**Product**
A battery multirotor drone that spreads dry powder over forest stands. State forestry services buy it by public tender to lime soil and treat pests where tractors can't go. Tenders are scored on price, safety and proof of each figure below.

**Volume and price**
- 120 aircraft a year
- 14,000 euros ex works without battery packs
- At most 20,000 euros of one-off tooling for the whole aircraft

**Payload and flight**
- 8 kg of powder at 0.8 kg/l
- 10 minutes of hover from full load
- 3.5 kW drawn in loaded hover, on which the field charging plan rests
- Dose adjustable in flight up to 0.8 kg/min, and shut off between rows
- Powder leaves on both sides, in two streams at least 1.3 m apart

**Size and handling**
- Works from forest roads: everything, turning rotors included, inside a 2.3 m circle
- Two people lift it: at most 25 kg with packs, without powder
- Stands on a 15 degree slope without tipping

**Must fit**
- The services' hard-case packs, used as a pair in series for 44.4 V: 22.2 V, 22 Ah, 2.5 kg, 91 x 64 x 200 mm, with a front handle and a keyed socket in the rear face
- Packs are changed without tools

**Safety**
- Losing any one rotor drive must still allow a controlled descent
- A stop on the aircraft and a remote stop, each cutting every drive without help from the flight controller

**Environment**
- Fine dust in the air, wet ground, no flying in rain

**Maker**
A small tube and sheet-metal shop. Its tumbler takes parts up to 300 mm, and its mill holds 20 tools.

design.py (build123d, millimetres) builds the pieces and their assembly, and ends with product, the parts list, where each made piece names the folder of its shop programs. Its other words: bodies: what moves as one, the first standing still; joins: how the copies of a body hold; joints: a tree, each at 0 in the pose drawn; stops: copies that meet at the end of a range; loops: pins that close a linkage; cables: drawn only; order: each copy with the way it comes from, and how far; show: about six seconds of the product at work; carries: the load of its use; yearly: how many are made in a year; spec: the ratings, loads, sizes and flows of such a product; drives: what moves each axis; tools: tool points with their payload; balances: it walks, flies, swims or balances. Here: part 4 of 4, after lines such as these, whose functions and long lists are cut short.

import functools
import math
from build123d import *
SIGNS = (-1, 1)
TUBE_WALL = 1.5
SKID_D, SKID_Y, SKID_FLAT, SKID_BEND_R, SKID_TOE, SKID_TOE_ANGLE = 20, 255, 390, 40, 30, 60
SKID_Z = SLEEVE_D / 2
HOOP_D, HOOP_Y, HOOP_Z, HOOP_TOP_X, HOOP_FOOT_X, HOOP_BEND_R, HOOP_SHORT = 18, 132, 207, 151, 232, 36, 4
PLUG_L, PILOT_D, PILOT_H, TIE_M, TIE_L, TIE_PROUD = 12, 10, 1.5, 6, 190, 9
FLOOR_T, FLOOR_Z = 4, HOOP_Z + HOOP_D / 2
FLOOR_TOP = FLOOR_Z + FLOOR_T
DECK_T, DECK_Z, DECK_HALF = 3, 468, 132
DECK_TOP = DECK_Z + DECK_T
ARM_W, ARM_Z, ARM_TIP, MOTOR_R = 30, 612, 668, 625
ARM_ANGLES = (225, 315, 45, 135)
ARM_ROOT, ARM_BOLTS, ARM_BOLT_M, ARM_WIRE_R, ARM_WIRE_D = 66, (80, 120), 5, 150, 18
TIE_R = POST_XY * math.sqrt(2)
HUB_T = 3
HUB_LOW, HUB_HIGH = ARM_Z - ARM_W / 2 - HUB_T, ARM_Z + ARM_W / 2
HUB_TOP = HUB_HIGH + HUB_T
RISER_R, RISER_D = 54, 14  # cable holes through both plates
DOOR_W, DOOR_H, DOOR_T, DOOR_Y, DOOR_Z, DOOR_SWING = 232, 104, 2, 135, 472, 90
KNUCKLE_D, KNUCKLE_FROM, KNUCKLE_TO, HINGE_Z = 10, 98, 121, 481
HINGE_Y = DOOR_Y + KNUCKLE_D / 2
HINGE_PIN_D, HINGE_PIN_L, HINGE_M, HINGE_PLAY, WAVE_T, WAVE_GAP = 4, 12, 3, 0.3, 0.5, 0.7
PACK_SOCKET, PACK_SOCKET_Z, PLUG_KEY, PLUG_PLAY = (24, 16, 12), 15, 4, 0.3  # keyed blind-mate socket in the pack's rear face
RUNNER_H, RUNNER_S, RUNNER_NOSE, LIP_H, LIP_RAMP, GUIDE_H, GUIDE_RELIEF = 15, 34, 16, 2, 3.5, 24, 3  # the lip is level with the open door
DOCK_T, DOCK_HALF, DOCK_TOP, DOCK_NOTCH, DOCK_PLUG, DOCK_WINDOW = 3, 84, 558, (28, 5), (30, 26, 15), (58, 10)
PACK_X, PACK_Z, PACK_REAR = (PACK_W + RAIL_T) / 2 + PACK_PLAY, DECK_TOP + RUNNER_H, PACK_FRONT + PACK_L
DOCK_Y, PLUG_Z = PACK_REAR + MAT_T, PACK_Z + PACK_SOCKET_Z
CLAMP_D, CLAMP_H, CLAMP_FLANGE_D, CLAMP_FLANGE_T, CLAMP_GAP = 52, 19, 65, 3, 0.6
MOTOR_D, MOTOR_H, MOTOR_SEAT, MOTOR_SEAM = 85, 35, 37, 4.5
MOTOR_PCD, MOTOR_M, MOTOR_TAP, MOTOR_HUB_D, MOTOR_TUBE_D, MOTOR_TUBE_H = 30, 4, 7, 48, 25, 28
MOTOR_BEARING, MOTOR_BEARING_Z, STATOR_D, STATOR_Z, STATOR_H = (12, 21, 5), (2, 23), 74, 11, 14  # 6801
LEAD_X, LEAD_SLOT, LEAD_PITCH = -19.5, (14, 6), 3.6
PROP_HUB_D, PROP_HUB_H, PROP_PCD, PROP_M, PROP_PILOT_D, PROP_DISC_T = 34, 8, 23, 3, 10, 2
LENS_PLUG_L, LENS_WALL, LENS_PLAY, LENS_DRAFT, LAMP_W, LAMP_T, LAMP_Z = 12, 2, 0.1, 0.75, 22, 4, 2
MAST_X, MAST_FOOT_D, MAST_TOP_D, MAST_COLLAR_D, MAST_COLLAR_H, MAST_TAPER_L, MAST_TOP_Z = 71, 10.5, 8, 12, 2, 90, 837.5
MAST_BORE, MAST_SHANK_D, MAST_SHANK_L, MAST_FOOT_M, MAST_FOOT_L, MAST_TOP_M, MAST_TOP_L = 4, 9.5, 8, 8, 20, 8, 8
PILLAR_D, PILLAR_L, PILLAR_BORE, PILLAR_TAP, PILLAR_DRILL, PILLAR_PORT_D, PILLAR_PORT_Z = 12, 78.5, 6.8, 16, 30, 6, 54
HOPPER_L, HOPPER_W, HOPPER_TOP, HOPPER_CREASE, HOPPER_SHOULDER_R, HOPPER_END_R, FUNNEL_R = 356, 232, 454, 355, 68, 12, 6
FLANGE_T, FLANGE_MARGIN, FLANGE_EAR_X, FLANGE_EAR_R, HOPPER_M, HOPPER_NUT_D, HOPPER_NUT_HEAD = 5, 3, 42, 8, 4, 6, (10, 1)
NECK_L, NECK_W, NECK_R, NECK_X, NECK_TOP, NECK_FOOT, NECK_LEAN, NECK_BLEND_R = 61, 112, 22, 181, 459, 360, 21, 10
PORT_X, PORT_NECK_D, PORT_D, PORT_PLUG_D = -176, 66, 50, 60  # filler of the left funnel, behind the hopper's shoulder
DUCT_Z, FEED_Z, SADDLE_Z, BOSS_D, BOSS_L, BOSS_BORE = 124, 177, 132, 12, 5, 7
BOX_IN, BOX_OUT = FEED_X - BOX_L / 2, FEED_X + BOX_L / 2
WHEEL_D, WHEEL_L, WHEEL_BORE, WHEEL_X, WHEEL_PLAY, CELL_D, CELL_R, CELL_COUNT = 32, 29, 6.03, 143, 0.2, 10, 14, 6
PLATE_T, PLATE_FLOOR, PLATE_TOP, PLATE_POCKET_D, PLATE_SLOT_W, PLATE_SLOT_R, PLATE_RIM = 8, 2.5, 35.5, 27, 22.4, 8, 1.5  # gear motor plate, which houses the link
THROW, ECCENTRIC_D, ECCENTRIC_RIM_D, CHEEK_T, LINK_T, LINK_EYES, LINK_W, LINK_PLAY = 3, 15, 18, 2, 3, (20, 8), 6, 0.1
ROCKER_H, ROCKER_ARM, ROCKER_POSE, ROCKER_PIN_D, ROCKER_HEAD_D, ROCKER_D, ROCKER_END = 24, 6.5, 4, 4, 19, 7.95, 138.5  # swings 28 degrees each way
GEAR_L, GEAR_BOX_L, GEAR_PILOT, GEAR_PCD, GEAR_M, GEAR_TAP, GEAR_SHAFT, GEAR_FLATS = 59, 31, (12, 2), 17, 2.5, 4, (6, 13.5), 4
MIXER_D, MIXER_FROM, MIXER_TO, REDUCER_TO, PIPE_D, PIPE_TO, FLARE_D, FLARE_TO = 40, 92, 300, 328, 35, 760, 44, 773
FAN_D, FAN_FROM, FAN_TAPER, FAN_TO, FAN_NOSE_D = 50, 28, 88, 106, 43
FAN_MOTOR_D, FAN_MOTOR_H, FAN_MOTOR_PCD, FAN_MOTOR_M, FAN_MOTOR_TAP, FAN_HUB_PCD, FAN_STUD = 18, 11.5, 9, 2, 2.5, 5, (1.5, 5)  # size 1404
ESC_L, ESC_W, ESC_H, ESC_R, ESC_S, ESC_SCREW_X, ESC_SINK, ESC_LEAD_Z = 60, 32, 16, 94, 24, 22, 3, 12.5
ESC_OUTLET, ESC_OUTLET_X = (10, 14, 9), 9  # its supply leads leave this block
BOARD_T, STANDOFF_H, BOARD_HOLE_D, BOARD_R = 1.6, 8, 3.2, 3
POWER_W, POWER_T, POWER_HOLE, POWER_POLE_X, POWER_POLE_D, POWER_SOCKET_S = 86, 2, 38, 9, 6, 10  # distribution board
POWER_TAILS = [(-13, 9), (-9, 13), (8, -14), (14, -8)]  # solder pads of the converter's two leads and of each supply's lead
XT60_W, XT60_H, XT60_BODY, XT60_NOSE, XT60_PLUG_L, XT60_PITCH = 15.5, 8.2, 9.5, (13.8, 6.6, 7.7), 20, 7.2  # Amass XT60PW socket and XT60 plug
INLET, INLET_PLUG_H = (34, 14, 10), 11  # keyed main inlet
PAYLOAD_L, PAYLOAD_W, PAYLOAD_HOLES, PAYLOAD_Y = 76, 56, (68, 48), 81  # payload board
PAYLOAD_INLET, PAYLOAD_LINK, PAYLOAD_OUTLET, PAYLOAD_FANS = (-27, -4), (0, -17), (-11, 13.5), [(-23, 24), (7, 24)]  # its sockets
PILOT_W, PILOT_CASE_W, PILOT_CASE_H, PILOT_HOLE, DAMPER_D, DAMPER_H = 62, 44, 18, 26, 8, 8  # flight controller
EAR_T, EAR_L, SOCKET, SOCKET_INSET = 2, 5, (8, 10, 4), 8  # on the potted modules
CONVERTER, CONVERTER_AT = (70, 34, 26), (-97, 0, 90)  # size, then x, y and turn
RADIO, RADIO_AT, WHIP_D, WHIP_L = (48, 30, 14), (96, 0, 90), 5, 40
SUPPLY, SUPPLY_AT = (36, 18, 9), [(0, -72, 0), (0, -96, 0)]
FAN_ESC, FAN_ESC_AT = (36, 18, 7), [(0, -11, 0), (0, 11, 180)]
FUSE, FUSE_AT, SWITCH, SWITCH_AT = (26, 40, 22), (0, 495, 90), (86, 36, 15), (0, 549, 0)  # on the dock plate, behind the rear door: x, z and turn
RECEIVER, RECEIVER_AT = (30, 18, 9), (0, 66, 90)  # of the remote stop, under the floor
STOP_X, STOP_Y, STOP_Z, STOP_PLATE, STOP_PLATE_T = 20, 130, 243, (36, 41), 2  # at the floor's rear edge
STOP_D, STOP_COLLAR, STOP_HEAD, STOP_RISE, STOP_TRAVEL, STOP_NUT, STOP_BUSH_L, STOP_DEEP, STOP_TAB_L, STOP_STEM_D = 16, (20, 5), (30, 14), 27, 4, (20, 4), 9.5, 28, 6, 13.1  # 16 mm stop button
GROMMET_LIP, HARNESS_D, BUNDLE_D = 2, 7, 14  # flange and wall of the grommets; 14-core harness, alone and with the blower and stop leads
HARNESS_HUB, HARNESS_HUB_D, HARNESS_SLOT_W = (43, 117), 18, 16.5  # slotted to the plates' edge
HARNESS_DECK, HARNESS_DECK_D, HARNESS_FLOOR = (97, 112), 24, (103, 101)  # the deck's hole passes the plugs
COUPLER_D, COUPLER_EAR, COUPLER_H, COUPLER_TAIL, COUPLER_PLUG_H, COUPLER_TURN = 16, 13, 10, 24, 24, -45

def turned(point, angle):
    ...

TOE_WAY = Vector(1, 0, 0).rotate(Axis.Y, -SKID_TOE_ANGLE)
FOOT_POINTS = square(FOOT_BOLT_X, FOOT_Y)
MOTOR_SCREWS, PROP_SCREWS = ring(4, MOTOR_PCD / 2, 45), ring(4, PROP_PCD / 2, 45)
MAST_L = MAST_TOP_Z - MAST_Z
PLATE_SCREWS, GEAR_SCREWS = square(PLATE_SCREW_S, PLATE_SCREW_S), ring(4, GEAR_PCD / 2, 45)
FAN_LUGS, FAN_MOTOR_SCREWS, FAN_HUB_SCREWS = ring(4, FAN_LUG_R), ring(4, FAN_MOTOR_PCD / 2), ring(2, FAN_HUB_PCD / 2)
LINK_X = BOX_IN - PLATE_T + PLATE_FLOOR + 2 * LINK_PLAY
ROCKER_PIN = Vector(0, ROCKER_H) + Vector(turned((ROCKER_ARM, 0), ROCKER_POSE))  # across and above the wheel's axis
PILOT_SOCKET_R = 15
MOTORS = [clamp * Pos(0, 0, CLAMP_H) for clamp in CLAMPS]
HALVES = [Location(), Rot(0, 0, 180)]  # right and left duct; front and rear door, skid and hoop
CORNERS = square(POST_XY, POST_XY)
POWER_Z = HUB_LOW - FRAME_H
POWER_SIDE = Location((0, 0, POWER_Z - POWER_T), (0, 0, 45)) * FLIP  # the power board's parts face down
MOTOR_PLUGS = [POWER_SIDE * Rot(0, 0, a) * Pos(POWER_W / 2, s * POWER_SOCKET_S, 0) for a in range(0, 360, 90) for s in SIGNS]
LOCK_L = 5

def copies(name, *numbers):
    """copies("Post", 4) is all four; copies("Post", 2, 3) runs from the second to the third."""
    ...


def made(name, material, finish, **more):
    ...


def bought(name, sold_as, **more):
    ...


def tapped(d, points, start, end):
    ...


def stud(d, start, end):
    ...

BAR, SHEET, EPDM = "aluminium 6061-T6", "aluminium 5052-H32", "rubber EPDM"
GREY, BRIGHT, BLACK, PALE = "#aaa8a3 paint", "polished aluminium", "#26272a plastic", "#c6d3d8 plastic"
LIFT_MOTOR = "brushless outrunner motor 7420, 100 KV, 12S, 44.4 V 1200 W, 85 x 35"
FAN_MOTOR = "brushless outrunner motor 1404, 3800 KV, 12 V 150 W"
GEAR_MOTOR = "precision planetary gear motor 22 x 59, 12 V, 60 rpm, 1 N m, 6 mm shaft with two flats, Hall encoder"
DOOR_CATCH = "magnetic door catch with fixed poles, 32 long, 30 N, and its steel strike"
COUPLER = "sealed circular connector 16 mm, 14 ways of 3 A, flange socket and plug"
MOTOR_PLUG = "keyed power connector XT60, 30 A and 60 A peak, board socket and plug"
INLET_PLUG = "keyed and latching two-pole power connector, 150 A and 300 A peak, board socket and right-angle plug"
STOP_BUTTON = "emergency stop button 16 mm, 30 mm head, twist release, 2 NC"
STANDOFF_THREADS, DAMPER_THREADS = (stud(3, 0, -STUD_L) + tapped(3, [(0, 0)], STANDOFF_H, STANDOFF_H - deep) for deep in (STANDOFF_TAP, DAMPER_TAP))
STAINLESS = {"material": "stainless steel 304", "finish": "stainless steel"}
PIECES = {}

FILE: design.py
for entry in [
    *[made(name, BAR, GREY) for name in ("Skid", "Hoop", "Cross bar", "Post", "Post end", "Bay post", "Gusset foot", "Door knuckle", "Post knuckle", "Arm", "Brace", "Brace block")],
    *[made(name, SHEET, GREY) for name in ("Floor", "Gusset", "Stay lug", "Stop plate", "Deck", "Bay side", "Pack runner", "Pack guide", "Dock plate", "Door")],
    *[made(name, BAR, BRIGHT) for name in ("Feeder box", "Mixing tube", "Reducer", "Discharge tube", "Flare", "Fan housing")],
    *[made(name, BAR, "dark grey anodised") for name in ("Lower hub plate", "Upper hub plate", "Motor clamp", "Propeller disc", "Fan guard")],
    *[made(name, BAR, "clear anodised") for name in ("Bearing cartridge", "Gear motor plate", "Mast pillar")],
    made("Mast", "aluminium 7075-T6", "clear anodised", threads=stud(MAST_FOOT_M, -MAST_SHANK_L, -MAST_FOOT_L) + stud(MAST_TOP_M, MAST_L - 2, MAST_L + MAST_TOP_L)),
    made("Stay", SHEET, "clear anodised"),
    made("Skid sleeve", EPDM, "black rubber"),
    made("Skid cap", EPDM, "#d4141c rubber"),
    made("Mast seat", EPDM, "grey rubber"),
    made("Filler lid", EPDM, "#aeb6ba rubber"),
    made("Battery mat", EPDM, "black rubber"),
    made("Hopper pad", EPDM, "#aeb6ba rubber"),
    made("Outlet gasket", "foam", "grey foam"),
    made("Canopy", "ASA", "#a4a6a8 plastic"),
    made("Crest", "ASA", "#38393b plastic"),
    made("Hopper", "HDPE", PALE),
    made("Outlet flange", "HDPE", PALE),
    made("Front lamp cap", "PC", "#c8373c plastic", folder="lamp_cap"),
    made("Rear lamp cap", "PC", "#2458a8 plastic", folder="lamp_cap"),
    *[made(name, "stainless steel 303", "stainless steel") for name in ("Feed shaft", "Eccentric", "Agitator shaft")],
    made("Agitator", "stainless steel 304", "stainless steel"),
    made("Agitator link", "acetal (POM)", "white plastic"),
    *[made(name, "ASA", BLACK) for name in ("Board frame", "Board cover")],
    made("Feed wheel", "acetal (POM)", "white plastic"),
    made("Throat", "acetal (POM)", BLACK),
    made("Power board", "FR4", "green"),
    made("Payload board", "FR4", "green"),
    bought("Motor base", LIFT_MOTOR, material="aluminium 7075", finish="#3c3c3c anodised", grams=46, threads=tapped(MOTOR_M, MOTOR_SCREWS, 0, MOTOR_TAP)),
    bought("Motor stator", LIFT_MOTOR, material="copper on silicon steel", finish="copper", grams=205),
    bought("Motor bearing", LIFT_MOTOR, material="bearing steel", finish="steel", grams=6),
    bought("Motor bell", LIFT_MOTOR, material="aluminium and steel", finish="#3c3c3c anodised", grams=160, threads=tapped(PROP_M, PROP_SCREWS, MOTOR_SEAT, MOTOR_SEAT - 6.5)),
    bought("Upper propeller", "balanced carbon propeller 800 x 135, clockwise", material="carbon-epoxy", finish=BLACK, grams=110),
    bought("Lower propeller", "balanced carbon propeller 800 x 135, anticlockwise", material="carbon-epoxy", finish=BLACK, grams=110),
    bought("Speed controller", "brushless speed controller 60 A, 12S, potted", material="aluminium", finish="black anodised", grams=62),
    bought("Main fuse", "sealed fuse holder with bolt-in MIDI fuse 200 A, 58 V", material="PA6-GF30 V0", finish=BLACK, grams=45),
    bought("Main switch", "potted solid-state battery switch 60 V, 300 A, with precharge, current sensor, normally closed stop loop and short-circuit-proof 12 V 0.1 A standby output", material="aluminium", finish="black anodised", grams=110),
    bought("Dock plug", "keyed blind-mate battery plug, two poles, 150 A and 300 A peak", material="brass contacts in PA6-GF30 V0", finish=BLACK, grams=28),
    bought("Inlet socket", INLET_PLUG, material="brass contacts in PA6", finish=BLACK, grams=12),
    bought("Inlet plug", INLET_PLUG, material="brass contacts in PA6", finish=BLACK, grams=16),
    bought("Motor socket", MOTOR_PLUG, material="brass contacts in PA6", finish=BLACK, grams=3.5),
    bought("Motor plug", MOTOR_PLUG, material="brass contacts in PA6", finish=BLACK, grams=3.5),
    bought("Battery", "hard-case lithium polymer battery pack 6S 22.2 V 22 Ah, with protection board, thermistor, handle and keyed blind-mate socket", material="lithium polymer", finish="#55565a plastic", grams=2500),
    bought("Battery strap", "webbing strap 20 x 350 with cam buckle", material="webbing", finish="black fabric", grams=16, flexible=True),
    bought("Flight controller", "flight controller with IMU, barometer, two CAN ports, two supply inputs and current-limited outputs, 5 V 3 W", material="aluminium", finish="black anodised", grams=75),
    bought("Damper", "silicone damper 8 x 8, M3 stud and tapped hole", material="silicone", finish="blue rubber", grams=2, threads=DAMPER_THREADS),
    bought("Standoff", "hexagon standoff M3 x 8 + 4, male-female, 5.5 across flats", material="stainless steel 303", finish="stainless steel", grams=1.5, threads=STANDOFF_THREADS),
    bought("Converter", "potted DC-DC converter 60 V to 12 V, 30 A", material="aluminium", finish="clear anodised", grams=130),
    bought("Supply", "potted DC-DC converter 60 V to 5 V, 3 A", material="aluminium", finish="black anodised", grams=14),
    bought("Radio", "command and telemetry radio with whip aerial, 5 V 1 W", material="aluminium", finish="black anodised", grams=35),
    bought("Antenna", "GNSS antenna 56 mm with receiver and compass, CAN lead, M8 socket, 5 V 0.5 W", material="ASA", finish="#b4b4b2 plastic", grams=28, threads=tapped(MAST_TOP_M, [(0, 0)], 0, MAST_TOP_L)),
    bought("Lamp", "LED lamp module 22 x 22, 5 V 0.5 W", material="aluminium", finish="white plastic", grams=4),
    bought("Stop receiver", "potted remote stop receiver with whip aerial and latching solid-state contact, open at power-up and held on link loss, 12 V 0.3 W", material="aluminium", finish="black anodised", grams=12),
    bought("Stop button", STOP_BUTTON, material="PA6", finish=BLACK, grams=5, threads=stud(STOP_D, 0, -STOP_BUSH_L)),
    bought("Stop button head", STOP_BUTTON, material="PA6", finish="#d4141c plastic", grams=6),
    bought("Stop button contacts", STOP_BUTTON, material="PA6", finish=BLACK, grams=5),
    bought("Stop button nut", "fixing ring M16 x 1 of the stop button", material="PA6", finish=BLACK, grams=1.5, threads=tapped(STOP_D, [(0, 0)], 0, STOP_NUT[1])),
    bought("Payload socket", COUPLER, material="PA6-GF30", finish=BLACK, grams=12),
    bought("Payload plug", COUPLER, material="PA6-GF30", finish=BLACK, grams=10),
    bought("Fan controller", "brushless speed controller 20 A, 12 V, potted", material="aluminium", finish="black anodised", grams=12),
    bought("Fan stator", FAN_MOTOR, material="copper on silicon steel", finish="copper", grams=5.3, threads=tapped(FAN_MOTOR_M, FAN_MOTOR_SCREWS, 0, FAN_MOTOR_TAP + 0.5)),
    bought("Fan bell", FAN_MOTOR, material="aluminium and steel", finish="grey anodised", grams=4.2, threads=tapped(FAN_MOTOR_M, FAN_HUB_SCREWS, FAN_MOTOR_H, FAN_MOTOR_H - FAN_MOTOR_TAP)),
    bought("Impeller", "ducted fan impeller 46 mm, six blades", material="PA6-GF30", finish="#6a1c1c plastic", grams=3),
    bought("Gear motor", GEAR_MOTOR, material="steel and zinc", finish="steel", grams=130, threads=tapped(GEAR_M, GEAR_SCREWS, 0, -GEAR_TAP)),
    bought("Gear motor shaft", GEAR_MOTOR, material="steel C45", finish="steel", grams=3.2),
    bought("Bearing inner ring", "BEARING 686"),
    bought("Bearing outer ring", "BEARING 686"),
    bought("Shaft seal", "rotary shaft seal 6 x 16 x 5, type A, nbr", material="rubber NBR", finish="black rubber", grams=2),
    bought("Cross pin", "spring pin 2 x 16, ISO 8752, stainless", material="stainless spring steel 301", finish="stainless steel", grams=0.3),
    bought("Agitator bush", "wrapped composite bush 8 x 10 x 8", material="PTFE-lined steel", finish="steel", grams=1.7),
    bought("Agitator seal", "ORING 6x1.2", material="rubber FKM", finish="black rubber"),
    bought("Hopper nut", "flanged press-in insert M4 for plastics, knurled, 6 x 4.8", grams=1.1, threads=tapped(HOPPER_M, [(0, 0)], HOPPER_NUT_HEAD[1], 0.2 - FLANGE_T), **STAINLESS),
    bought("Port plug", "rubber sealing plug for a 50 mm hole", material=EPDM, finish="#aeb6ba rubber", grams=14),
    bought("Duct plug", "rubber blanking plug for an 8 mm hole", material=EPDM, finish="grey rubber", grams=0.4),
    bought("Vent filter", "self-adhesive membrane vent 12 mm", material="felt", finish="white felt", grams=0.1),
    bought("Hub sleeve", "aluminium round spacer M5 x 30, plain, outside 10", material="aluminium", finish="aluminium", grams=4.6),
    bought("Tie sleeve", "aluminium round spacer M6 x 30, plain, outside 10", material="aluminium", finish="aluminium", grams=3.8),
    bought("Clamp sleeve", "aluminium round spacer M4 x 30, plain, outside 7, chamfered", material="aluminium", finish="aluminium", grams=1.9),
    bought("Hinge pin", "shoulder screw 4 x 12, M3, stainless", grams=2.3, threads=stud(HINGE_M, -HINGE_PIN_L, -HINGE_PIN_L - 7), **STAINLESS),
    bought("Door catch", DOOR_CATCH, material="ferrite magnet and steel poles in ABS", finish=BLACK, grams=7.5),
    bought("Catch strike", DOOR_CATCH, material="mild steel", finish="zinc steel", grams=3.2),
    bought("Cable tie", "cable tie 2.5 x 100, nylon, 80 N", material="PA6", finish=BLACK, grams=0.2, flexible=True),
    bought("Wave washer", "DIN137 M4", **STAINLESS),
    *[bought(name, f"{kind} grommet for a {hole} mm hole, {hole} x {bore}, {panel:g} mm panel", material=EPDM, finish="black rubber", grams=grams, flexible=True)
      for name, kind, hole, bore, panel, grams in (
          ("Arm grommet", "rubber", ARM_WIRE_D, ARM_WIRE_D - 2 * GROMMET_LIP, HUB_T + TUBE_WALL, 1.7), ("Riser grommet", "rubber", RISER_D, RISER_D - 2 * GROMMET_LIP, HUB_T, 1.2),
          ("Harness grommet", "slit rubber", HARNESS_HUB_D, BUNDLE_D, HUB_T, 1.5), ("Deck grommet", "slit rubber", HARNESS_DECK_D, BUNDLE_D, DECK_T, 3.2))],
    bought("Lead liner", "silicone cable sleeve, bore 10, wall 0.5, cut to length", material="silicone", finish="black rubber", grams=0.15),
    bought("Port liner", "silicone cable sleeve, bore 5, wall 0.5, cut to length", material="silicone", finish="black rubber", grams=0.03),
    *[bought(name, size, **STAINLESS) for name, size in (
        ("Tie rod", f"ROD M6x{TIE_L}"), ("Tie nut", "ISO7040 M6"), ("Hub bolt", "ISO7380 M5x45"), ("Hub nut", "ISO7040 M5"), ("Clamp bolt", "ISO4762 M4x40"), ("Motor screw", "ISO10642 M4x10"),
        ("Propeller screw", "ISO7380 M3x16"), ("Box screw", "ISO7380 M3x6"), ("Gear motor screw", "ISO10642 M2.5x6"), ("Hopper screw", "ISO10642 M4x10"),
        ("Duct screw", "ISO7380 M4x10"), ("Canopy screw", "ISO7380 M5x45"), ("Case screw", "ISO4762 M3x35"),
        ("Plate screw", "ISO7380 M3x16"), ("Lock screw", f"ISO4026 M3x{LOCK_L}"), ("Guard screw", "ISO7380 M2.5x5"), ("Fan motor screw", "ISO4762 M2x4"), ("Impeller screw", "ISO4762 M2x8"),
        ("Stay bolt", "ISO7380 M4x12"), ("Duct bolt", "ISO7380 M4x16"), ("Stay nut", "ISO10511 M4"), ("Controller screw", "ISO7380 M3x16"), ("Board screw", "ISO7380 M3x6"),
        ("Unit screw", "ISO7380 M3x5"), ("Catch screw", "ISO7380 M3x8"), ("Catch nut", "CLINCH M3"))],
]:
    PIECES.update(entry)

ROTORS = [f"{arm} {level} rotor" for arm in ("front left", "front right", "rear right", "rear left") for level in ("upper", "lower")]
SIDE_NAMES, DOOR_NAMES, OUTBOARD = ("right", "left"), ("front door", "rear door"), (1, -1)
KNUCKLE_POSTS = (1, 3, 4, 2)
PROPELLERS = [f"{level} propeller-{k}" for k in range(1, 5) for level in ("Upper", "Lower")]
LAMP_CAPS = copies("Front lamp cap", 2) + copies("Rear lamp cap", 2)
ABOVE, BELOW = (0, 0, 1), (0, 0, -1)

BODIES, JOINTS, DRIVES, STOPS, LOOPS = {"frame": []}, [], [], [], []
for k, (name, place) in enumerate(zip(ROTORS, MOTORS), 1):
    BODIES[name] = [f"Motor bell-{k}", PROPELLERS[k - 1], f"Propeller disc-{k}", *copies("Propeller screw", 4 * k - 3, 4 * k)]
    JOINTS.append({"name": name, "type": "hinge", "on": "frame", "moves": name, "at": tuple(place.position), "axis": ABOVE if k % 2 == 0 else BELOW})
    DRIVES.append({"joint": name, "by": [f"Motor base-{k}", f"Motor bell-{k}"], "rated": 1.8, "peak": 3, "speed": 3800 * 6})  # hovers loaded at 2,500 rpm and 1.4 N m
for k, (side, out) in enumerate(zip(SIDE_NAMES, OUTBOARD), 1):
    BODIES[f"{side} fan"] = [f"Fan bell-{k}", f"Impeller-{k}", *copies("Impeller screw", 2 * k - 1, 2 * k)]
    BODIES[f"{side} feed wheel"] = [f"{name}-{k}" for name in ("Feed shaft", "Feed wheel", "Cross pin", "Gear motor shaft", "Eccentric", "Bearing inner ring")] + [f"Bearing inner ring-{k + 2}"]
    for name, x, z in ((f"{side} fan", FAN_FROM, DUCT_Z), (f"{side} feed wheel", WHEEL_X, FEED_Z)):
        JOINTS.append({"name": name, "type": "hinge", "on": "frame", "moves": name, "at": (out * x, 0, z), "axis": (out, 0, 0)})
    BODIES[f"{side} link"], BODIES[f"{side} agitator"] = [f"Agitator link-{k}"], [f"{name}-{k}" for name in ("Agitator shaft", "Agitator", "Agitator seal")]
    for name, on, across, high in ((f"{side} link", f"{side} feed wheel", THROW, 0), (f"{side} agitator", "frame", 0, ROCKER_H)):
        JOINTS.append({"name": name, "type": "hinge", "on": on, "moves": name, "at": (out * LINK_X, out * across, FEED_Z + high), "axis": (out, 0, 0)})
    LOOPS.append({"between": [f"{side} link", f"{side} agitator"], "at": (out * (LINK_X + LINK_T / 2), out * ROCKER_PIN.X, FEED_Z + ROCKER_PIN.Y), "axis": (out, 0, 0)})
    DRIVES.append({"joint": f"{side} fan", "by": [f"Fan stator-{k}", f"Fan bell-{k}"], "rated": 0.02, "peak": 0.03, "speed": 33000 * 6})
    DRIVES.append({"joint": f"{side} feed wheel", "by": [f"Gear motor-{k}", f"Gear motor shaft-{k}"], "rated": 1, "peak": 1.7, "speed": 60 * 6})  # peak at the bridge's current limit
for k, (name, out) in enumerate(zip(DOOR_NAMES, OUTBOARD), 1):
    BODIES[name] = [f"Door-{k}", f"Catch strike-{k}", *copies("Door knuckle", 2 * k - 1, 2 * k), *copies("Hinge pin", 2 * k - 1, 2 * k)]
    JOINTS.append({"name": name, "type": "hinge", "on": "frame", "moves": name, "at": (0, -out * HINGE_Y, HINGE_Z), "axis": (out, 0, 0), "range": [0, DOOR_SWING],
                   "holds_by": [f"Door catch-{k}", f"Catch strike-{k}"]})  # open, it lies on its stop; the wave washers take up the side play
    STOPS += [{"joint": name, "at": angle, "between": [f"Door-{k}", "Bay side-1"]} for angle in (0, DOOR_SWING)]
BODIES["filler lid"], BODIES["port plug"], BODIES["stop button"] = ["Filler lid-1", "Vent filter-1"], ["Port plug-1"], ["Stop button head-1"]
for name, x in (("filler lid", NECK_X), ("port plug", PORT_X)):  # each is peeled off from one edge, not lifted straight
    JOINTS.append({"name": name, "type": "slide", "on": "frame", "moves": name, "at": (x, 0, NECK_TOP), "axis": ABOVE, "range": [0, 40], "comes_out": True,
                   "holds_by": [BODIES[name][0], "Hopper-1"]})
JOINTS.append({"name": "stop button", "type": "slide", "on": "frame", "moves": "stop button", "at": (STOP_X, STOP_Y, STOP_Z), "axis": (0, -1, 0), "range": [0, STOP_TRAVEL],
               "holds_by": ["Stop button head-1", "Stop button-1"]})

# The aluminium is TIG-welded: gear, cage and bay are one weldment, aged after welding. The outlet flanges are hot-plate welded to the funnels.
# Every screw, stud and tie rod in a tapped hole has threadlocker; each feeder box is bedded on sealant to the floor and to its duct.
WELDS = [("Floor-1", c) for c in ["Stop plate-1"] + copies("Post end", 4) + copies("Gusset", 8) + copies("Hoop", 2)]
WELDS += [(f"Post-{k}", c) for k in range(1, 5) for c in (f"Post end-{k}", f"Post end-{k + 4}", *[f"Gusset-{k + row}" for row in (0, 4, 8, 12)], f"Stay lug-{k}")]
WELDS += [(f"Hoop-{k}", c) for k in (1, 2) for c in (f"Skid-{k}", "Cross bar-1", "Cross bar-2")]
RAILS = copies("Pack runner", 4) + copies("Pack guide", 3)
WELDS += [("Deck-1", c) for c in copies("Post end", 5, 8) + copies("Bay post", 4) + copies("Gusset", 9, 20) + copies("Bay side", 2) + RAILS + ["Dock plate-1"]]
WELDS += [("Dock plate-1", c) for c in copies("Pack runner", 4) + ["Pack guide-2"]]
WELDS += [(f"Bay post-{k}", f"Gusset-{k + row}") for k in range(1, 5) for row in (16, 20)] + [(f"Gusset-{k + 20}", f"Gusset foot-{k}") for k in range(1, 5)]
WELDS += [(f"Bay post-{post}", f"Post knuckle-{k}") for k, post in enumerate(KNUCKLE_POSTS, 1)]
WELDS += [(f"Door-{(k + 1) // 2}", f"Door knuckle-{k}") for k in range(1, 5)]
WELDS += [(f"Brace-{k}", c) for k in range(1, 9) for c in (f"Arm-{(k + 1) // 2}", f"Brace block-{(k + 1) // 2 if k % 2 else (k // 2 - 2) % 4 + 1}")]
WELDS += [(f"{a}-{k}", f"{b}-{k}") for k in (1, 2) for a, b in (("Mixing tube", "Reducer"), ("Reducer", "Discharge tube"), ("Discharge tube", "Flare"))]
WELDS += [pair for k in (1, 2) for pair in ((f"Discharge tube-{k}", f"Stay lug-{k + 4}"), ("Hopper-1", f"Outlet flange-{k}"))]
PRESSED = [(f"Skid-{(k + 1) // 2}", f"Skid cap-{k}") for k in range(1, 5)]
# Bearings sit in K7 seats on a j5 shaft, and seals, bushes and inserts are oversize as sold: all drawn at nominal size
PRESSED += [(f"{seat}-{k}", f"{part}-{k + n}") for k in (1, 2) for seat, n in (("Bearing cartridge", 0), ("Feeder box", 2)) for part in ("Bearing outer ring", "Shaft seal")]
PRESSED += [(f"Feed shaft-{k}", c) for k in (1, 2) for c in (f"Bearing inner ring-{k}", f"Bearing inner ring-{k + 2}", f"Cross pin-{k}")]
PRESSED += [(f"{a}-{k}", f"{b}-{k}") for k in (1, 2) for a, b in (("Feeder box", "Agitator bush"), ("Outlet flange", "Outlet gasket"))]
PRESSED += [(f"Outlet flange-{(k + 1) // 2}", f"Hopper nut-{k}") for k in range(1, 5)]
PRESSED += [(f"Bay side-{2 if k < 3 else 1}", f"Catch nut-{k}") for k in range(1, 5)]
GLUED = [pair for k in range(1, 5) for pair in ((f"Skid-{(k + 1) // 2}", f"Skid sleeve-{k}"), (f"Post-{k}", f"Hopper pad-{k}"))]
GLUED += [*zip(LAMP_CAPS, copies("Lamp", 4)), *zip(LAMP_CAPS, copies("Arm", 4)), ("Canopy-1", "Crest-1"), ("Filler lid-1", "Vent filter-1")]
GLUED += [(f"Motor clamp-{k}", f"Lead liner-{k}") for k in range(1, 9)] + [(f"Mast pillar-{k}", f"Port liner-{k}") for k in (1, 2)]  # silicone adhesive
GLUED += [(f"{a}-{k}", f"{b}-{k}") for k in (1, 2) for a, b in (("Door", "Catch strike"), ("Agitator shaft", "Agitator"))]
GLUED += [("Dock plate-1", c) for c in copies("Battery mat", 2)] + [("Lower hub plate-1", c) for c in copies("Hub sleeve", 9, 10)]  # these two stay when the canopy's screws are out
SNAPPED = [(f"Mixing tube-{k}", f"Duct plug-{k}") for k in (1, 2)]
SOLDERED = [("Power board-1", c) for c in copies("Motor socket", 8) + ["Inlet socket-1"]]
# Each strap is sewn round the dock plate and the deck's bar and drawn tight through its cam buckle, not tied
STRAPPED = [(f"Battery strap-{k}", c) for k in (1, 2) for c in (f"Battery-{k}", "Dock plate-1", "Deck-1")]
JOINS = [[*pair, how] for pairs, how in ((WELDS, "weld"), (PRESSED, "press"), (GLUED, "glue"), (SNAPPED, "snap"), (SOLDERED, "solder"), (STRAPPED, "tie")) for pair in pairs]


def put(names, way=None, travel=30, **more):
    step = {"put": [names] if isinstance(names, str) else names, **more}
    return {**step, "from": tuple(Vector(way).normalized()), "travel": travel} if way else step


def group(name, *steps):
    return {"group": name, "steps": list(steps)}


def level(angle):
    return (*turned((1, 0), angle), 0)


FRONT, REAR = (0, -1, 0), (0, 1, 0)
ORDER = [put("Floor-1"), put(copies("Post end", 4), ABOVE), put(copies("Post", 4), ABOVE), put(copies("Post end", 5, 8), ABOVE)]
ORDER += [put(f"Gusset-{k + row}", way) for row in (0, 4, 8, 12) for k, (x, y) in enumerate(CORNERS, 1) for way in [(0, -y, 0) if row % 8 else (-x, 0, 0)]]
ORDER += [put("Stop plate-1", REAR), put(copies("Stay lug", 2), (-1, 0, 0)), put(copies("Stay lug", 3, 4), (1, 0, 0)), put(copies("Hoop", 2), BELOW)]
ORDER += [put(f"Cross bar-{k}", (out * (HOOP_FOOT_X - HOOP_TOP_X), 0, SKID_Z - HOOP_Z), 120) for k, out in enumerate(OUTBOARD, 1)]
ORDER += [put(f"Skid-{k}", (0, out * (HOOP_Y - SKID_Y), SKID_Z - HOOP_Z), 60) for k, out in enumerate(OUTBOARD, 1)]
ORDER += [
    group("side 1", put("Bay side-1"), put(copies("Catch nut", 3, 4), (1, 0, 0))), group("side 2", put("Bay side-2"), put(copies("Catch nut", 2), (-1, 0, 0))),
    group("bay", put("Deck-1"), put(copies("Bay post", 4), ABOVE), put(copies("Gusset", 17, 20), ABOVE, 130), put(copies("Gusset", 21, 24), ABOVE, 70),
          put(copies("Post knuckle", 2), FRONT), put(copies("Post knuckle", 3, 4), REAR), put(RAILS, ABOVE), put("Dock plate-1", ABOVE), put("@side 1", ABOVE), put("@side 2", ABOVE),
          put(copies("Gusset foot", 4), ABOVE)),
    put("@bay", ABOVE)]
ORDER += [put(f"Skid sleeve-{k}", along=f"Skid-{(k + 1) // 2}") for k in range(1, 5)]
ORDER += [put(f"Skid cap-{k}", (s * TOE_WAY.X, 0, TOE_WAY.Z), 40) for k, s in enumerate((-1, 1, 1, -1), 1)]
for k, out in enumerate(OUTBOARD, 1):
    ORDER += [put(f"Door catch-{k}", (out, 0, 0)), put(copies("Catch screw", 2 * k - 1, 2 * k), (out, 0, 0)), put(copies("Stay", 2 * k - 1, 2 * k), (out, 0, 1))]
    for n, s in ((2 * k - 1, -out), (2 * k, out)):
        ORDER += [put(f"Stay bolt-{n}", (0, s, 0)), put(f"Stay nut-{n}", (0, -s, 0), 12)]

ORDER += [
    put("Deck grommet-1", ABOVE), put(copies("Battery mat", 2), FRONT), put([*copies("Dock plug", 2), "Main fuse-1", "Main switch-1"], REAR, 50), put(copies("Unit screw", 21, 28), REAR),
    put([*copies("Fan controller", 2), "Stop receiver-1"], BELOW), put(copies("Unit screw", 13, 18), BELOW),
    put("Payload socket-1", path=[(0, 0, 80), (0, 80, 0)]), put(copies("Unit screw", 19, 20), ABOVE), put("Payload plug-1", path=[(0, 0, 60), (0, 80, 0)]),
    put(["Stop button-1", "Stop button head-1"], REAR), put("Stop button nut-1", FRONT), put("Stop button contacts-1", FRONT),
    # The hopper slides in and out sideways, between the posts and the stays
    *[group(f"flange {k}", put(f"Outlet flange-{k}"), put(copies("Hopper nut", 2 * k - 1, 2 * k), ABOVE)) for k in (1, 2)],
    group("hopper", put("Hopper-1"), put("@flange 1", BELOW), put("@flange 2", BELOW), put(copies("Outlet gasket", 2), BELOW)),
    put("@hopper", path=[(0, 0, 1.5), (450, 0, 0)]), put(copies("Hopper screw", 4), BELOW),
    *[put(f"Hopper pad-{k}", path=[(0, 0, -50), (0, -math.copysign(5, y), 0), (-math.copysign(30, x), 0, 0), (0, math.copysign(50, y), 0)]) for k, (x, y) in enumerate(CORNERS, 1)],
    group("lid", put("Filler lid-1"), put("Vent filter-1", BELOW)), put("@lid", ABOVE), put("Port plug-1", ABOVE)]
for k, out in enumerate(OUTBOARD, 1):
    outward, inward, twos, fours = (out, 0, 0), (-out, 0, 0), (2 * k - 1, 2 * k), (4 * k - 3, 4 * k)
    ORDER += [
        # A tubular anvil backs the inner ring through the empty seal seat while the shaft is pressed in; the greased seal follows over a fitting sleeve
        group(f"wheel {k}", put(f"Bearing cartridge-{k}"), put([f"Bearing outer ring-{k}", f"Bearing inner ring-{k}"], outward), put(f"Feed shaft-{k}", inward, 70),
              put(f"Shaft seal-{k}", outward, 60), put(f"Feed wheel-{k}", outward, 50), put(f"Cross pin-{k}", REAR)),
        group(f"gear motor {k}", put([f"Gear motor-{k}", f"Gear motor shaft-{k}"]), put(f"Gear motor plate-{k}", outward), put(copies("Gear motor screw", *fours), outward),
              put(f"Agitator link-{k}", outward), put(f"Eccentric-{k}", outward)),
        # The bush goes on the shaft before the greased O-ring and is pressed home by the shaft's head, so the ring meets no edge but its lead-in
        group(f"rocker {k}", put(f"Agitator shaft-{k}"), put(f"Agitator bush-{k}", outward, 40), put(f"Agitator seal-{k}", outward)),
        group(f"feeder {k}", put(f"Feeder box-{k}"), put([f"Bearing outer ring-{k + 2}", f"Bearing inner ring-{k + 2}"], inward, 80), put(f"Shaft seal-{k + 2}", inward, 80),
              put(f"@wheel {k}", inward, 90), put(f"@rocker {k}", inward, 50), put(f"Agitator-{k}", (0, *turned((0, 1), out * ROCKER_POSE))),
              put(f"@gear motor {k}", inward), put(copies("Plate screw", *fours), inward)),
        put(f"@feeder {k}", BELOW, 60), put(copies("Box screw", *fours), BELOW),
        group(f"duct {k}", put(f"Mixing tube-{k}"), put(f"Reducer-{k}", outward), put(f"Discharge tube-{k}", outward), put(f"Flare-{k}", outward), put(f"Stay lug-{k + 4}", ABOVE)),
        put(f"@duct {k}", path=[(0, 0, -2.5), (out * 250, 0, 0), (0, 0, -50)]), put(copies("Duct screw", *twos), BELOW, 60), put(f"Duct plug-{k}", BELOW), put(f"Throat-{k}", inward, 40),
        group(f"fan {k}", put(f"Fan guard-{k}"), put([f"Fan stator-{k}", f"Fan bell-{k}"], outward), put(copies("Fan motor screw", *fours), inward), put(f"Impeller-{k}", outward),
              put(copies("Impeller screw", *twos), outward), put(f"Fan housing-{k}", outward), put(copies("Guard screw", *fours), inward)),
        put(f"@fan {k}", path=[(-out * 20, 0, 0), (0, 0, -80)]), put(f"Lock screw-{k}", BELOW),
        put(f"Duct bolt-{k}", FRONT), put(f"Stay nut-{k + 4}", REAR, 12)]
ORDER += [
    group("star", put("Brace block-1"), *[put(name, ABOVE, 50) for name in (
        "Brace-1", "Arm-1", "Brace-2", "Brace block-4", "Brace-7", "Arm-4", "Brace-8", "Brace block-3", "Brace-5", "Arm-3", "Brace-6", "Brace block-2", "Brace-3", "Arm-2", "Brace-4")]),
    group("power board", put("Power board-1"), put(copies("Motor socket", 8) + ["Inlet socket-1"], BELOW)),
    group("hub", put("Lower hub plate-1"), put(copies("Speed controller", 8), BELOW), put(copies("Controller screw", 16), BELOW),
          put(copies("Riser grommet", 4) + ["Riser grommet-9"], ABOVE), put("Harness grommet-1", REAR),
          put("Board frame-1", BELOW), put("@power board", BELOW), put("Board cover-1", BELOW), put(copies("Case screw", 4), BELOW, 40), put("Inlet plug-1", BELOW),
          *[put(f"Motor plug-{k}", path=[tuple(place.x_axis.direction * 12), (0, 0, -30)]) for k, place in enumerate(MOTOR_PLUGS, 1)], put("@star", ABOVE, 50),
          put(copies("Arm grommet", 4), BELOW), put(copies("Hub sleeve", 10) + copies("Tie sleeve", 4), ABOVE, 40), put("Upper hub plate-1", ABOVE), put(copies("Hub bolt", 16), BELOW, 50),
          put(copies("Hub nut", 16), ABOVE), put(copies("Riser grommet", 5, 8), ABOVE), put("Harness grommet-2", REAR)),
    put("@hub", ABOVE, 50), put(copies("Tie rod", 4), ABOVE, TIE_L + 10), put(copies("Tie nut", 4), ABOVE),
    *[put(f"Hub sleeve-{k}", path=[(math.copysign(25, x), 0, 0), (0, 0, 50)]) for k, (x, _) in enumerate(FOOT_POINTS, 11)], put(copies("Hub bolt", 17, 20), ABOVE, 50),
    put(copies("Standoff", 4) + copies("Damper", 4), ABOVE), put(["Payload board-1", "Flight controller-1", "Converter-1", "Radio-1", *copies("Supply", 2)], ABOVE),
    put(copies("Board screw", 4) + copies("Unit screw", 12), ABOVE), put(copies("Cable tie", 2), in_place="tied")]
for k, angle in enumerate(ARM_ANGLES, 1):
    ORDER += [group(f"lamp {k}", put(LAMP_CAPS[k - 1]), put(f"Lamp-{k}", level(angle + 180), 60)), put(f"@lamp {k}", level(angle), 50)]
    for n, away, toward, side in ((2 * k - 1, ABOVE, BELOW, -90), (2 * k, BELOW, ABOVE, 90)):
        ORDER += [group(f"motor {n}", put([f"Motor base-{n}", f"Motor stator-{n}", f"Motor bell-{n}", *copies("Motor bearing", 2 * n - 1, 2 * n)]), put(f"Motor clamp-{n}", toward),
                        put(copies("Motor screw", 4 * n - 3, 4 * n), toward), put(f"Lead liner-{n}", toward)),
                  put(copies("Clamp sleeve", 2 * n - 1, 2 * n), level(angle + side), 40),
                  put(f"@motor {n}", away), put(copies("Clamp bolt", 2 * n - 1, 2 * n), level(angle + side), 60)]
ORDER += [group("canopy", put("Canopy-1"), put("Crest-1", BELOW, 140), put(["Mast seat-1", "Mast seat-3"], ABOVE), put(copies("Mast", 2), ABOVE), put(["Mast seat-2", "Mast seat-4"], BELOW),
                put(copies("Mast pillar", 2), BELOW, 50), put("Port liner-1", (-1, 0, 0)), put("Port liner-2", (1, 0, 0)), put(copies("Antenna", 2), ABOVE)),
          put("@canopy", ABOVE, 130), put(copies("Canopy screw", 2), path=[(0, 0, -80), (0, -200, 0)])]
# In service the packs slide in over the open front door; here they go in before the doors
PACK_TILT = {"at": (0, PACK_REAR, PACK_Z), "axis": (-1, 0, 0), "angle": 0.7}  # lifts the front over the runners' lips
ORDER += [put(f"Battery-{k}", turn=PACK_TILT, path=[(0, -PACK_SOCKET[2], 0.15), (0, 0, LIP_H + 0.3), (0, -250, 0)]) for k in (1, 2)] + [put(copies("Battery strap", 2), in_place="threaded")]
for k, out in enumerate(OUTBOARD, 1):
    ORDER += [group(f"door {k}", put(f"Door-{k}"), put(copies("Door knuckle", 2 * k - 1, 2 * k), (0, -out, 0)), put(f"Catch strike-{k}", (0, out, 0))), put(f"@door {k}", (0, -out, 0)),
              put(copies("Wave washer", 2 * k - 1, 2 * k), (0, -out, 0)), put(f"Hinge pin-{2 * k - 1}", (-out, 0, 0)), put(f"Hinge pin-{2 * k}", (out, 0, 0))]
for k, name in enumerate(ROTORS):
    way = Vector(BELOW if k % 2 else ABOVE)
    ORDER += [put(PROPELLERS[k], path=[tuple(way * 15), tuple(Vector(level(ARM_ANGLES[k // 2])) * 500)]), put(BODIES[name][2], way), put(BODIES[name][3:], way)]


def lead(d, colour, corners, place=Location()):
    """A cable along straight runs between corners, which are rounded to 3.6 diameters."""
    corners = [(place * Pos(*c)).position for c in corners]
    ways = [(b - a).normalized() for a, b in zip(corners, corners[1:])]
    points = [(corners[0], ways[0])]
    for corner, before, after in zip(corners[1:], ways, ways[1:]):
        cut = 3.6 * d * math.tan(math.radians(before.get_angle(after)) / 2)
        points += [(corner - before * cut, before), (corner + after * cut, after)] if cut > 0.01 else [(corner, after)]
    points.append((corners[-1], ways[-1]))
    return {"d": d, "finish": f"{colour} rubber", "through": [["frame", [round(v, 2) for v in p], [round(v, 4) for v in way]] for p, way in points]}


def arch(start, end, top):
    return [start, (*start[:2], top), (*end[:2], top), end]


def socket(size, at, end):
    x, y = turned((end * (size[0] / 2 - SOCKET_INSET), 0), at[2])
    return (at[0] + x, at[1] + y, HUB_TOP + size[2] - SOCKET[2])


POWER_D, SIGNAL_D, BATTERY_D, LINK_D, BLOWER_D = 3.4, 1.8, 8.5, 2.6, 5  # 14 AWG, three-core signal lead, 6 AWG, small supply and data leads, 2 x 1 mm2
UNDER, PILOT_Z, ARCH_Z = HUB_LOW - ESC_LEAD_Z, HUB_TOP + DAMPER_H + PILOT_CASE_H - SOCKET[2], 672
PAYLOAD_TOP = HUB_TOP + STANDOFF_H + BOARD_T
DOCK_BACK, PLUG_LEAD_Z, MAIN_LEAD_Z = DOCK_Y + DOCK_T, POWER_Z - POWER_T - XT60_H / 2, POWER_Z - POWER_T - INLET[2] - INLET_PLUG_H / 2
IN_BUNDLE = {"harness": (0, -3.2), "right": (-2.6, 3.2), "left": (2.6, 3.2), "stop": (-5.2, -1.2), "standby": (5.2, -1.2)}  # each lead's place in the grommets


def on_payload(point, high):
    return (point[0], PAYLOAD_Y + point[1], PAYLOAD_TOP + high)


def floor_socket(size, at, end):
    x, y, z = socket(size, at, end)
    return (x, y, FLOOR_Z + HUB_TOP - z)


def riser(pad, angle, s, end):
    """From a pad on the power board's back through the lower plate's middle, and up through the upper plate to a socket."""
    x, y = turned((2.9, s), angle)
    return [tuple((POWER_SIDE * Pos(*pad, -POWER_T)).position), (x, y, HUB_LOW - 5), (x, y, ARM_Z), *arch((*turned((RISER_R + 1.8, s + 0.4), angle), ARM_Z), end, ARCH_Z)]


def bundle(name):
    """Down through both hub plates, the bay and the deck, and past the hopper's side."""
    beside = (HARNESS_DECK[0], HOPPER_W / 2 + 2 + BUNDLE_D / 2)
    corners = [(HARNESS_HUB, HUB_TOP + GROMMET_LIP + 1), (HARNESS_HUB, HUB_LOW - 18), (HARNESS_DECK, DECK_TOP + 18), (HARNESS_DECK, DECK_Z - 12),
               (beside, HOPPER_CREASE + 60), (beside, HOPPER_CREASE - 5)]
    return [(x + IN_BUNDLE[name][0], y + IN_BUNDLE[name][1], z) for (x, y), z in corners]


# Supply rails
#   44.4 V: two 6S packs on keyed dock plugs, in series through the 200 A fuse, then by the main switch and paired 6 AWG leads to the power board:
#           80 A in hover, 260 A for seconds. The board feeds eight 60 A speed controllers (32 A peak each: 40 A fuse, XT60, two 14 AWG leads),
#           the 12 V converter (10 A fuse) and the two 5 V supplies (each on its own 2 A fuse and lead).
#   12 V, 30 A: converter to the payload board. Each 20 A fan controller has its own 15 A fuse, XT30 and 2 x 1 mm2 lead (7.2 A rated, 11 A peak);
#           the board's two H-bridges feed the gear motors through the harness (1.2 A each, limited to 2.1 A). 26.2 A at the most.
#   12 V standby, 0.1 A: from the main switch's battery side, live while the packs are docked, by a two-core lead to the stop receiver (25 mA).
#   5 V, 2 x 3 A: the flight controller's two inputs; its current-limited outputs feed the radio, both antennas and the four lamps.
# Drives and sensors
#   Each rotor motor: three 14 AWG phase leads through its arm from its own controller, which has a signal lead from the flight controller. No brakes or encoders.
#   Each fan motor: a three-core lead from its controller, whose signal comes by the harness. Each gear motor and its Hall encoder: six cores of the harness.
#   Pack current and voltage: sense lead from the main switch to the flight controller. GNSS and compasses: in the antennas, on CAN leads down the masts.
#   Stop: the main switch conducts only while its 12 V stop loop is closed through the stop button and the remote stop receiver, so either cuts every drive
#           without the flight controller. The receiver closes only on command: the crew loads with all drives dead, and switches on and arms from outside the rotors' reach.
#           The receiver keeps its state on link loss, when the flight controller returns or lands. The button's second contact breaks the receiver's supply, so its release restarts nothing.
CABLES = []
for s, colour in zip(SIGNS, ("red", "black")):
    x, y = PACK_X - DOCK_PLUG[0] / 2, DOCK_BACK + DOCK_PLUG[2] / 2 + 1
    CABLES += [lead(BATTERY_D, "black", [(s * x, y, PLUG_Z), (s * FUSE[1] / 2, y, PLUG_Z)]),
               lead(BATTERY_D, colour, [(s * (x + 6), y, z) for z in (PLUG_Z + DOCK_PLUG[1] / 2, SWITCH_AT[1] - SWITCH[1] / 2)]),
               lead(BATTERY_D, colour, [(s * POWER_POLE_X, y, MAIN_LEAD_Z) for y in (DOCK_BACK, INLET[1] / 2)])]
for angle in ARM_ANGLES:
    turn, esc_in, esc_out, lead_r = Rot(0, 0, angle), ESC_R - ESC_L / 2, ESC_R + ESC_L / 2, MOTOR_R + LEAD_X
    plug_r, outlet_r, outlet_z = POWER_W / 2 + XT60_PLUG_L, ESC_R + ESC_OUTLET_X - ESC_OUTLET[0] / 2, HUB_LOW - ESC_H - ESC_OUTLET[2] / 2
    for s in SIGNS:
        for j in (-1, 0, 1):
            y, r, z, across = s * (ESC_S + 5 * j), ARM_WIRE_R + LEAD_PITCH * j, ARM_Z + 1 - LEAD_PITCH * j, s * LEAD_PITCH * j
            CABLES.append(lead(POWER_D, "black", [
                (esc_out - 2, y, UNDER), (esc_out + 5, y, UNDER), (r, s * 1.9, UNDER), (r, s * 1.9, z), (TIE_R - 8, s * 10, z), (lead_r - 80, s * 10, z),
                (lead_r - 25, across, ARM_Z + s * 1.8), (lead_r, across, ARM_Z + s * 1.8), (lead_r, across, ARM_Z + s * (CLAMP_H + STATOR_Z - 3))], turn))
        for e, colour in zip(SIGNS, ("red", "black")):  # the bow gives the slack to draw the plug
            a, b = (s * middle + e * XT60_PITCH / 2 for middle in (POWER_SOCKET_S, ESC_S))
            CABLES.append(lead(POWER_D, colour, [(plug_r, a, PLUG_LEAD_Z), (plug_r + 7, a, PLUG_LEAD_Z), ((plug_r + outlet_r) / 2, (a + b) / 2, PLUG_LEAD_Z - 8),
                                                 (outlet_r - 7, b, outlet_z), (outlet_r, b, outlet_z)], turn))
        CABLES.append(lead(SIGNAL_D, "white", [(esc_in, s * 11, UNDER + 2), (esc_in - 4, s * 11, UNDER + 2),
                                               *arch((RISER_R - 2.5, s * 2.5, UNDER + 2), (PILOT_SOCKET_R, s * 3, PILOT_Z), ARCH_Z - 8)], turn))
    CABLES.append(lead(2.4, "grey", [(ARM_TIP + LAMP_Z, 0, ARM_Z), (MOTOR_R - 10, 0, ARM_Z), (lead_r - 10, -10.5, ARM_Z - 9), (ARM_ROOT + 4, -10.5, ARM_Z - 9),
                                     *arch((RISER_R + 0.5, -3.6, ARM_Z - 9), (PILOT_SOCKET_R, -8, PILOT_Z), ARCH_Z - 4)], turn))
SWITCH_Y, PORT_Z, DROP = DOCK_BACK + SWITCH[2] / 2, HUB_TOP + PILLAR_PORT_Z - 1.2, (68, 64)  # the leads to the underside drop through a window of the floor
CABLES += [
    *[lead(LINK_D, colour, riser(pad, ARM_ANGLES[0], s * 1.4, tuple(Vector(socket(CONVERTER, CONVERTER_AT, -1)) + Vector(s * 1.4, 0))))
      for pad, s, colour in zip(POWER_TAILS[:2], SIGNS, ("red", "black"))],
    *[lead(LINK_D, "red", riser(pad, ARM_ANGLES[1], s * 1.4, socket(SUPPLY, at, 1))) for pad, s, at in zip(POWER_TAILS[2:], SIGNS, SUPPLY_AT)],
    *[lead(LINK_D, "red", arch(socket(SUPPLY, at, -1), (*turned((PILOT_SOCKET_R, 8), a), PILOT_Z), ARCH_Z + 4)) for a, at in zip(ARM_ANGLES, SUPPLY_AT)],
    *[lead(POWER_D, colour, arch(socket(CONVERTER, CONVERTER_AT, 1), on_payload(PAYLOAD_INLET, 11), ARCH_Z), Pos(0, s * 2, 0)) for s, colour in zip(SIGNS, ("red", "black"))],
    lead(LINK_D, "grey", arch(on_payload(PAYLOAD_LINK, 5), (*turned((PILOT_SOCKET_R, 8), ARM_ANGLES[3]), PILOT_Z), ARCH_Z + 4)),
    lead(LINK_D, "grey", arch(socket(RADIO, RADIO_AT, -1), (0, -5, PILOT_Z), ARCH_Z + 8)),
    lead(LINK_D, "grey", [*[(30, SWITCH_Y, SWITCH_AT[1] + SWITCH[1] / 2 + rise) for rise in (0, 6)],
                          *arch((*bundle("stop")[0][:2], HUB_LOW - 10), (*turned((PILOT_SOCKET_R, 8), ARM_ANGLES[2]), PILOT_Z), ARCH_Z - 8)]),
    lead(LINK_D, "yellow", [(SWITCH[0] / 2, SWITCH_Y, SWITCH_AT[1] - 11), (72, SWITCH_Y, SWITCH_AT[1] - 11), *bundle("stop")[2:], (40, 100, FLOOR_TOP + 60), (40, 100, FLOOR_Z - 22),
                            *arch((10, 80, FLOOR_Z - 22), floor_socket(RECEIVER, RECEIVER_AT, 1), FLOOR_Z - 22)[2:]]),
    lead(LINK_D, "yellow", [(STOP_X + 4.4, STOP_Y - STOP_DEEP - STOP_TAB_L, STOP_Z + 6.7), *arch((STOP_X + 4.4, 80, STOP_Z + 6.7), floor_socket(RECEIVER, RECEIVER_AT, -1), FLOOR_Z - 20)]),
    # Each antenna's lead has a loop that lets the canopy be lifted far enough to unplug it
    *[lead(LINK_D, "black", [(MAST_X, 0, MAST_TOP_Z + MAST_TOP_L), *[(x, y, PORT_Z) for x, y in ((MAST_X, 0), (48, 0), (48, -70), (22, -70), (5, 0))], (5, 0, PILOT_Z)], half) for half in HALVES],
    lead(HARNESS_D, "black", [*arch(on_payload(PAYLOAD_OUTLET, 10), bundle("harness")[0], ARCH_Z + 4), *bundle("harness")[1:], (*HARNESS_FLOOR, FLOOR_TOP + 60),
                              (*HARNESS_FLOOR, FLOOR_TOP + COUPLER_H + COUPLER_PLUG_H)])]
for half, side, out, at, plug in zip(HALVES, SIDE_NAMES, OUTBOARD, FAN_ESC_AT, PAYLOAD_FANS):
    rear, (x, _, z), inlet = BOX_IN - PLATE_T - GEAR_L, floor_socket(FAN_ESC, FAN_ESC_AT[0], 1), floor_socket(FAN_ESC, at, -1)
    tail, drop = tuple(Vector(HARNESS_FLOOR) + Vector(turned((COUPLER_D / 2, 0), -135 + 20 * out)))[:2], (DROP[0] - 4 * out, DROP[1])
    CABLES += [
        lead(3.6, "black", [(out * (rear + 3), 0, FEED_Z), (out * (rear - 14), 0, FEED_Z), (out * (rear - 14), 0, FLOOR_Z - 10), (out * (rear - 14), 40, FLOOR_Z - 10), (*tail, FLOOR_Z - 10)]),
        lead(BLOWER_D, "black", [*arch(on_payload(plug, 14), bundle(side)[0], ARCH_Z + 10), *bundle(side)[1:], *arch((*drop, FLOOR_TOP + 35), inlet, FLOOR_Z - 30 - 4 * out)]),
        lead(SIGNAL_D, "white", [(inlet[0], at[1] + 3.6, z), (inlet[0], at[1] + 3.6, FLOOR_Z - 17), (*tail, FLOOR_Z - 17)]),
        lead(2.8, "black", [(x, -11, z), (x, -11, FEED_Z + 10), (FAN_FROM - 8, 5.1, DUCT_Z + 40), (FAN_FROM - 8, 5.1, DUCT_Z + 8.8), (FAN_FROM + 2.5, 5.1, DUCT_Z + 8.8)], half)]
STANDBY, STANDBY_Z, STANDBY_END = bundle("standby")[2:], SWITCH_AT[1] - 8, tuple(Vector(floor_socket(RECEIVER, RECEIVER_AT, 1)) - Vector(3, 0))  # the stop receiver's supply
CABLES.append(lead(LINK_D, "red", [*[(x, SWITCH_Y, STANDBY_Z) for x in (SWITCH[0] / 2, STANDBY[0][0])], *STANDBY, (*STANDBY[-1][:2], FLOOR_TOP + 90),
                                   *arch((38, 103, FLOOR_TOP + 50), STANDBY_END, FLOOR_Z - 25)]))


def spin(rotors, fans, wheels):
    return {**{name: rotors for name in ROTORS}, **{f"{side} fan": fans for side in SIDE_NAMES}, **{f"{side} feed wheel": wheels for side in SIDE_NAMES}}


product = {
    "name": "GF-Z3 coaxial eight-rotor dusting drone",
    "yearly": 120,
    "pieces": PIECES,
    "bodies": BODIES,
    "joins": JOINS,
    "joints": JOINTS,
    "stops": STOPS,
    "loops": LOOPS,
    "drives": DRIVES,
    "balances": True,
    "tools": [{"on": "Hopper-1", "at": [0, 0, HOPPER_CREASE], "payload_kg": 8}],
    "carries": [{"on": ["Hopper-1"], "newtons": 80}],
    "cables": CABLES,
    "order": ORDER,
    "show": [
        {"move": {"front door": 80, "filler lid": 35, "port plug": 35}, "seconds": 0.8},
        {"move": {"front door": 0, "filler lid": 0, "port plug": 0}, "seconds": 0.8},
        {"move": spin(720, 720, 0), "seconds": 1.4, "steady": True},
        {"move": spin(3240, 3600, 720), "seconds": 3, "steady": True},
    ],
    "spec": {
        "grams": 18500,
        "volts": 44.4,
        "watts": 3500,
        "loads": [{"joint": f"{side} feed wheel", "newton_metres": 1.7} for side in SIDE_NAMES],
        "flows": [{"of": "air", "bar": 0.009, "in": [out * (FAN_FROM + 2), 16, DUCT_Z], "out": [out * (FLARE_TO - 3), 0, DUCT_Z], "bore": 10} for out in OUTBOARD],
    },
}
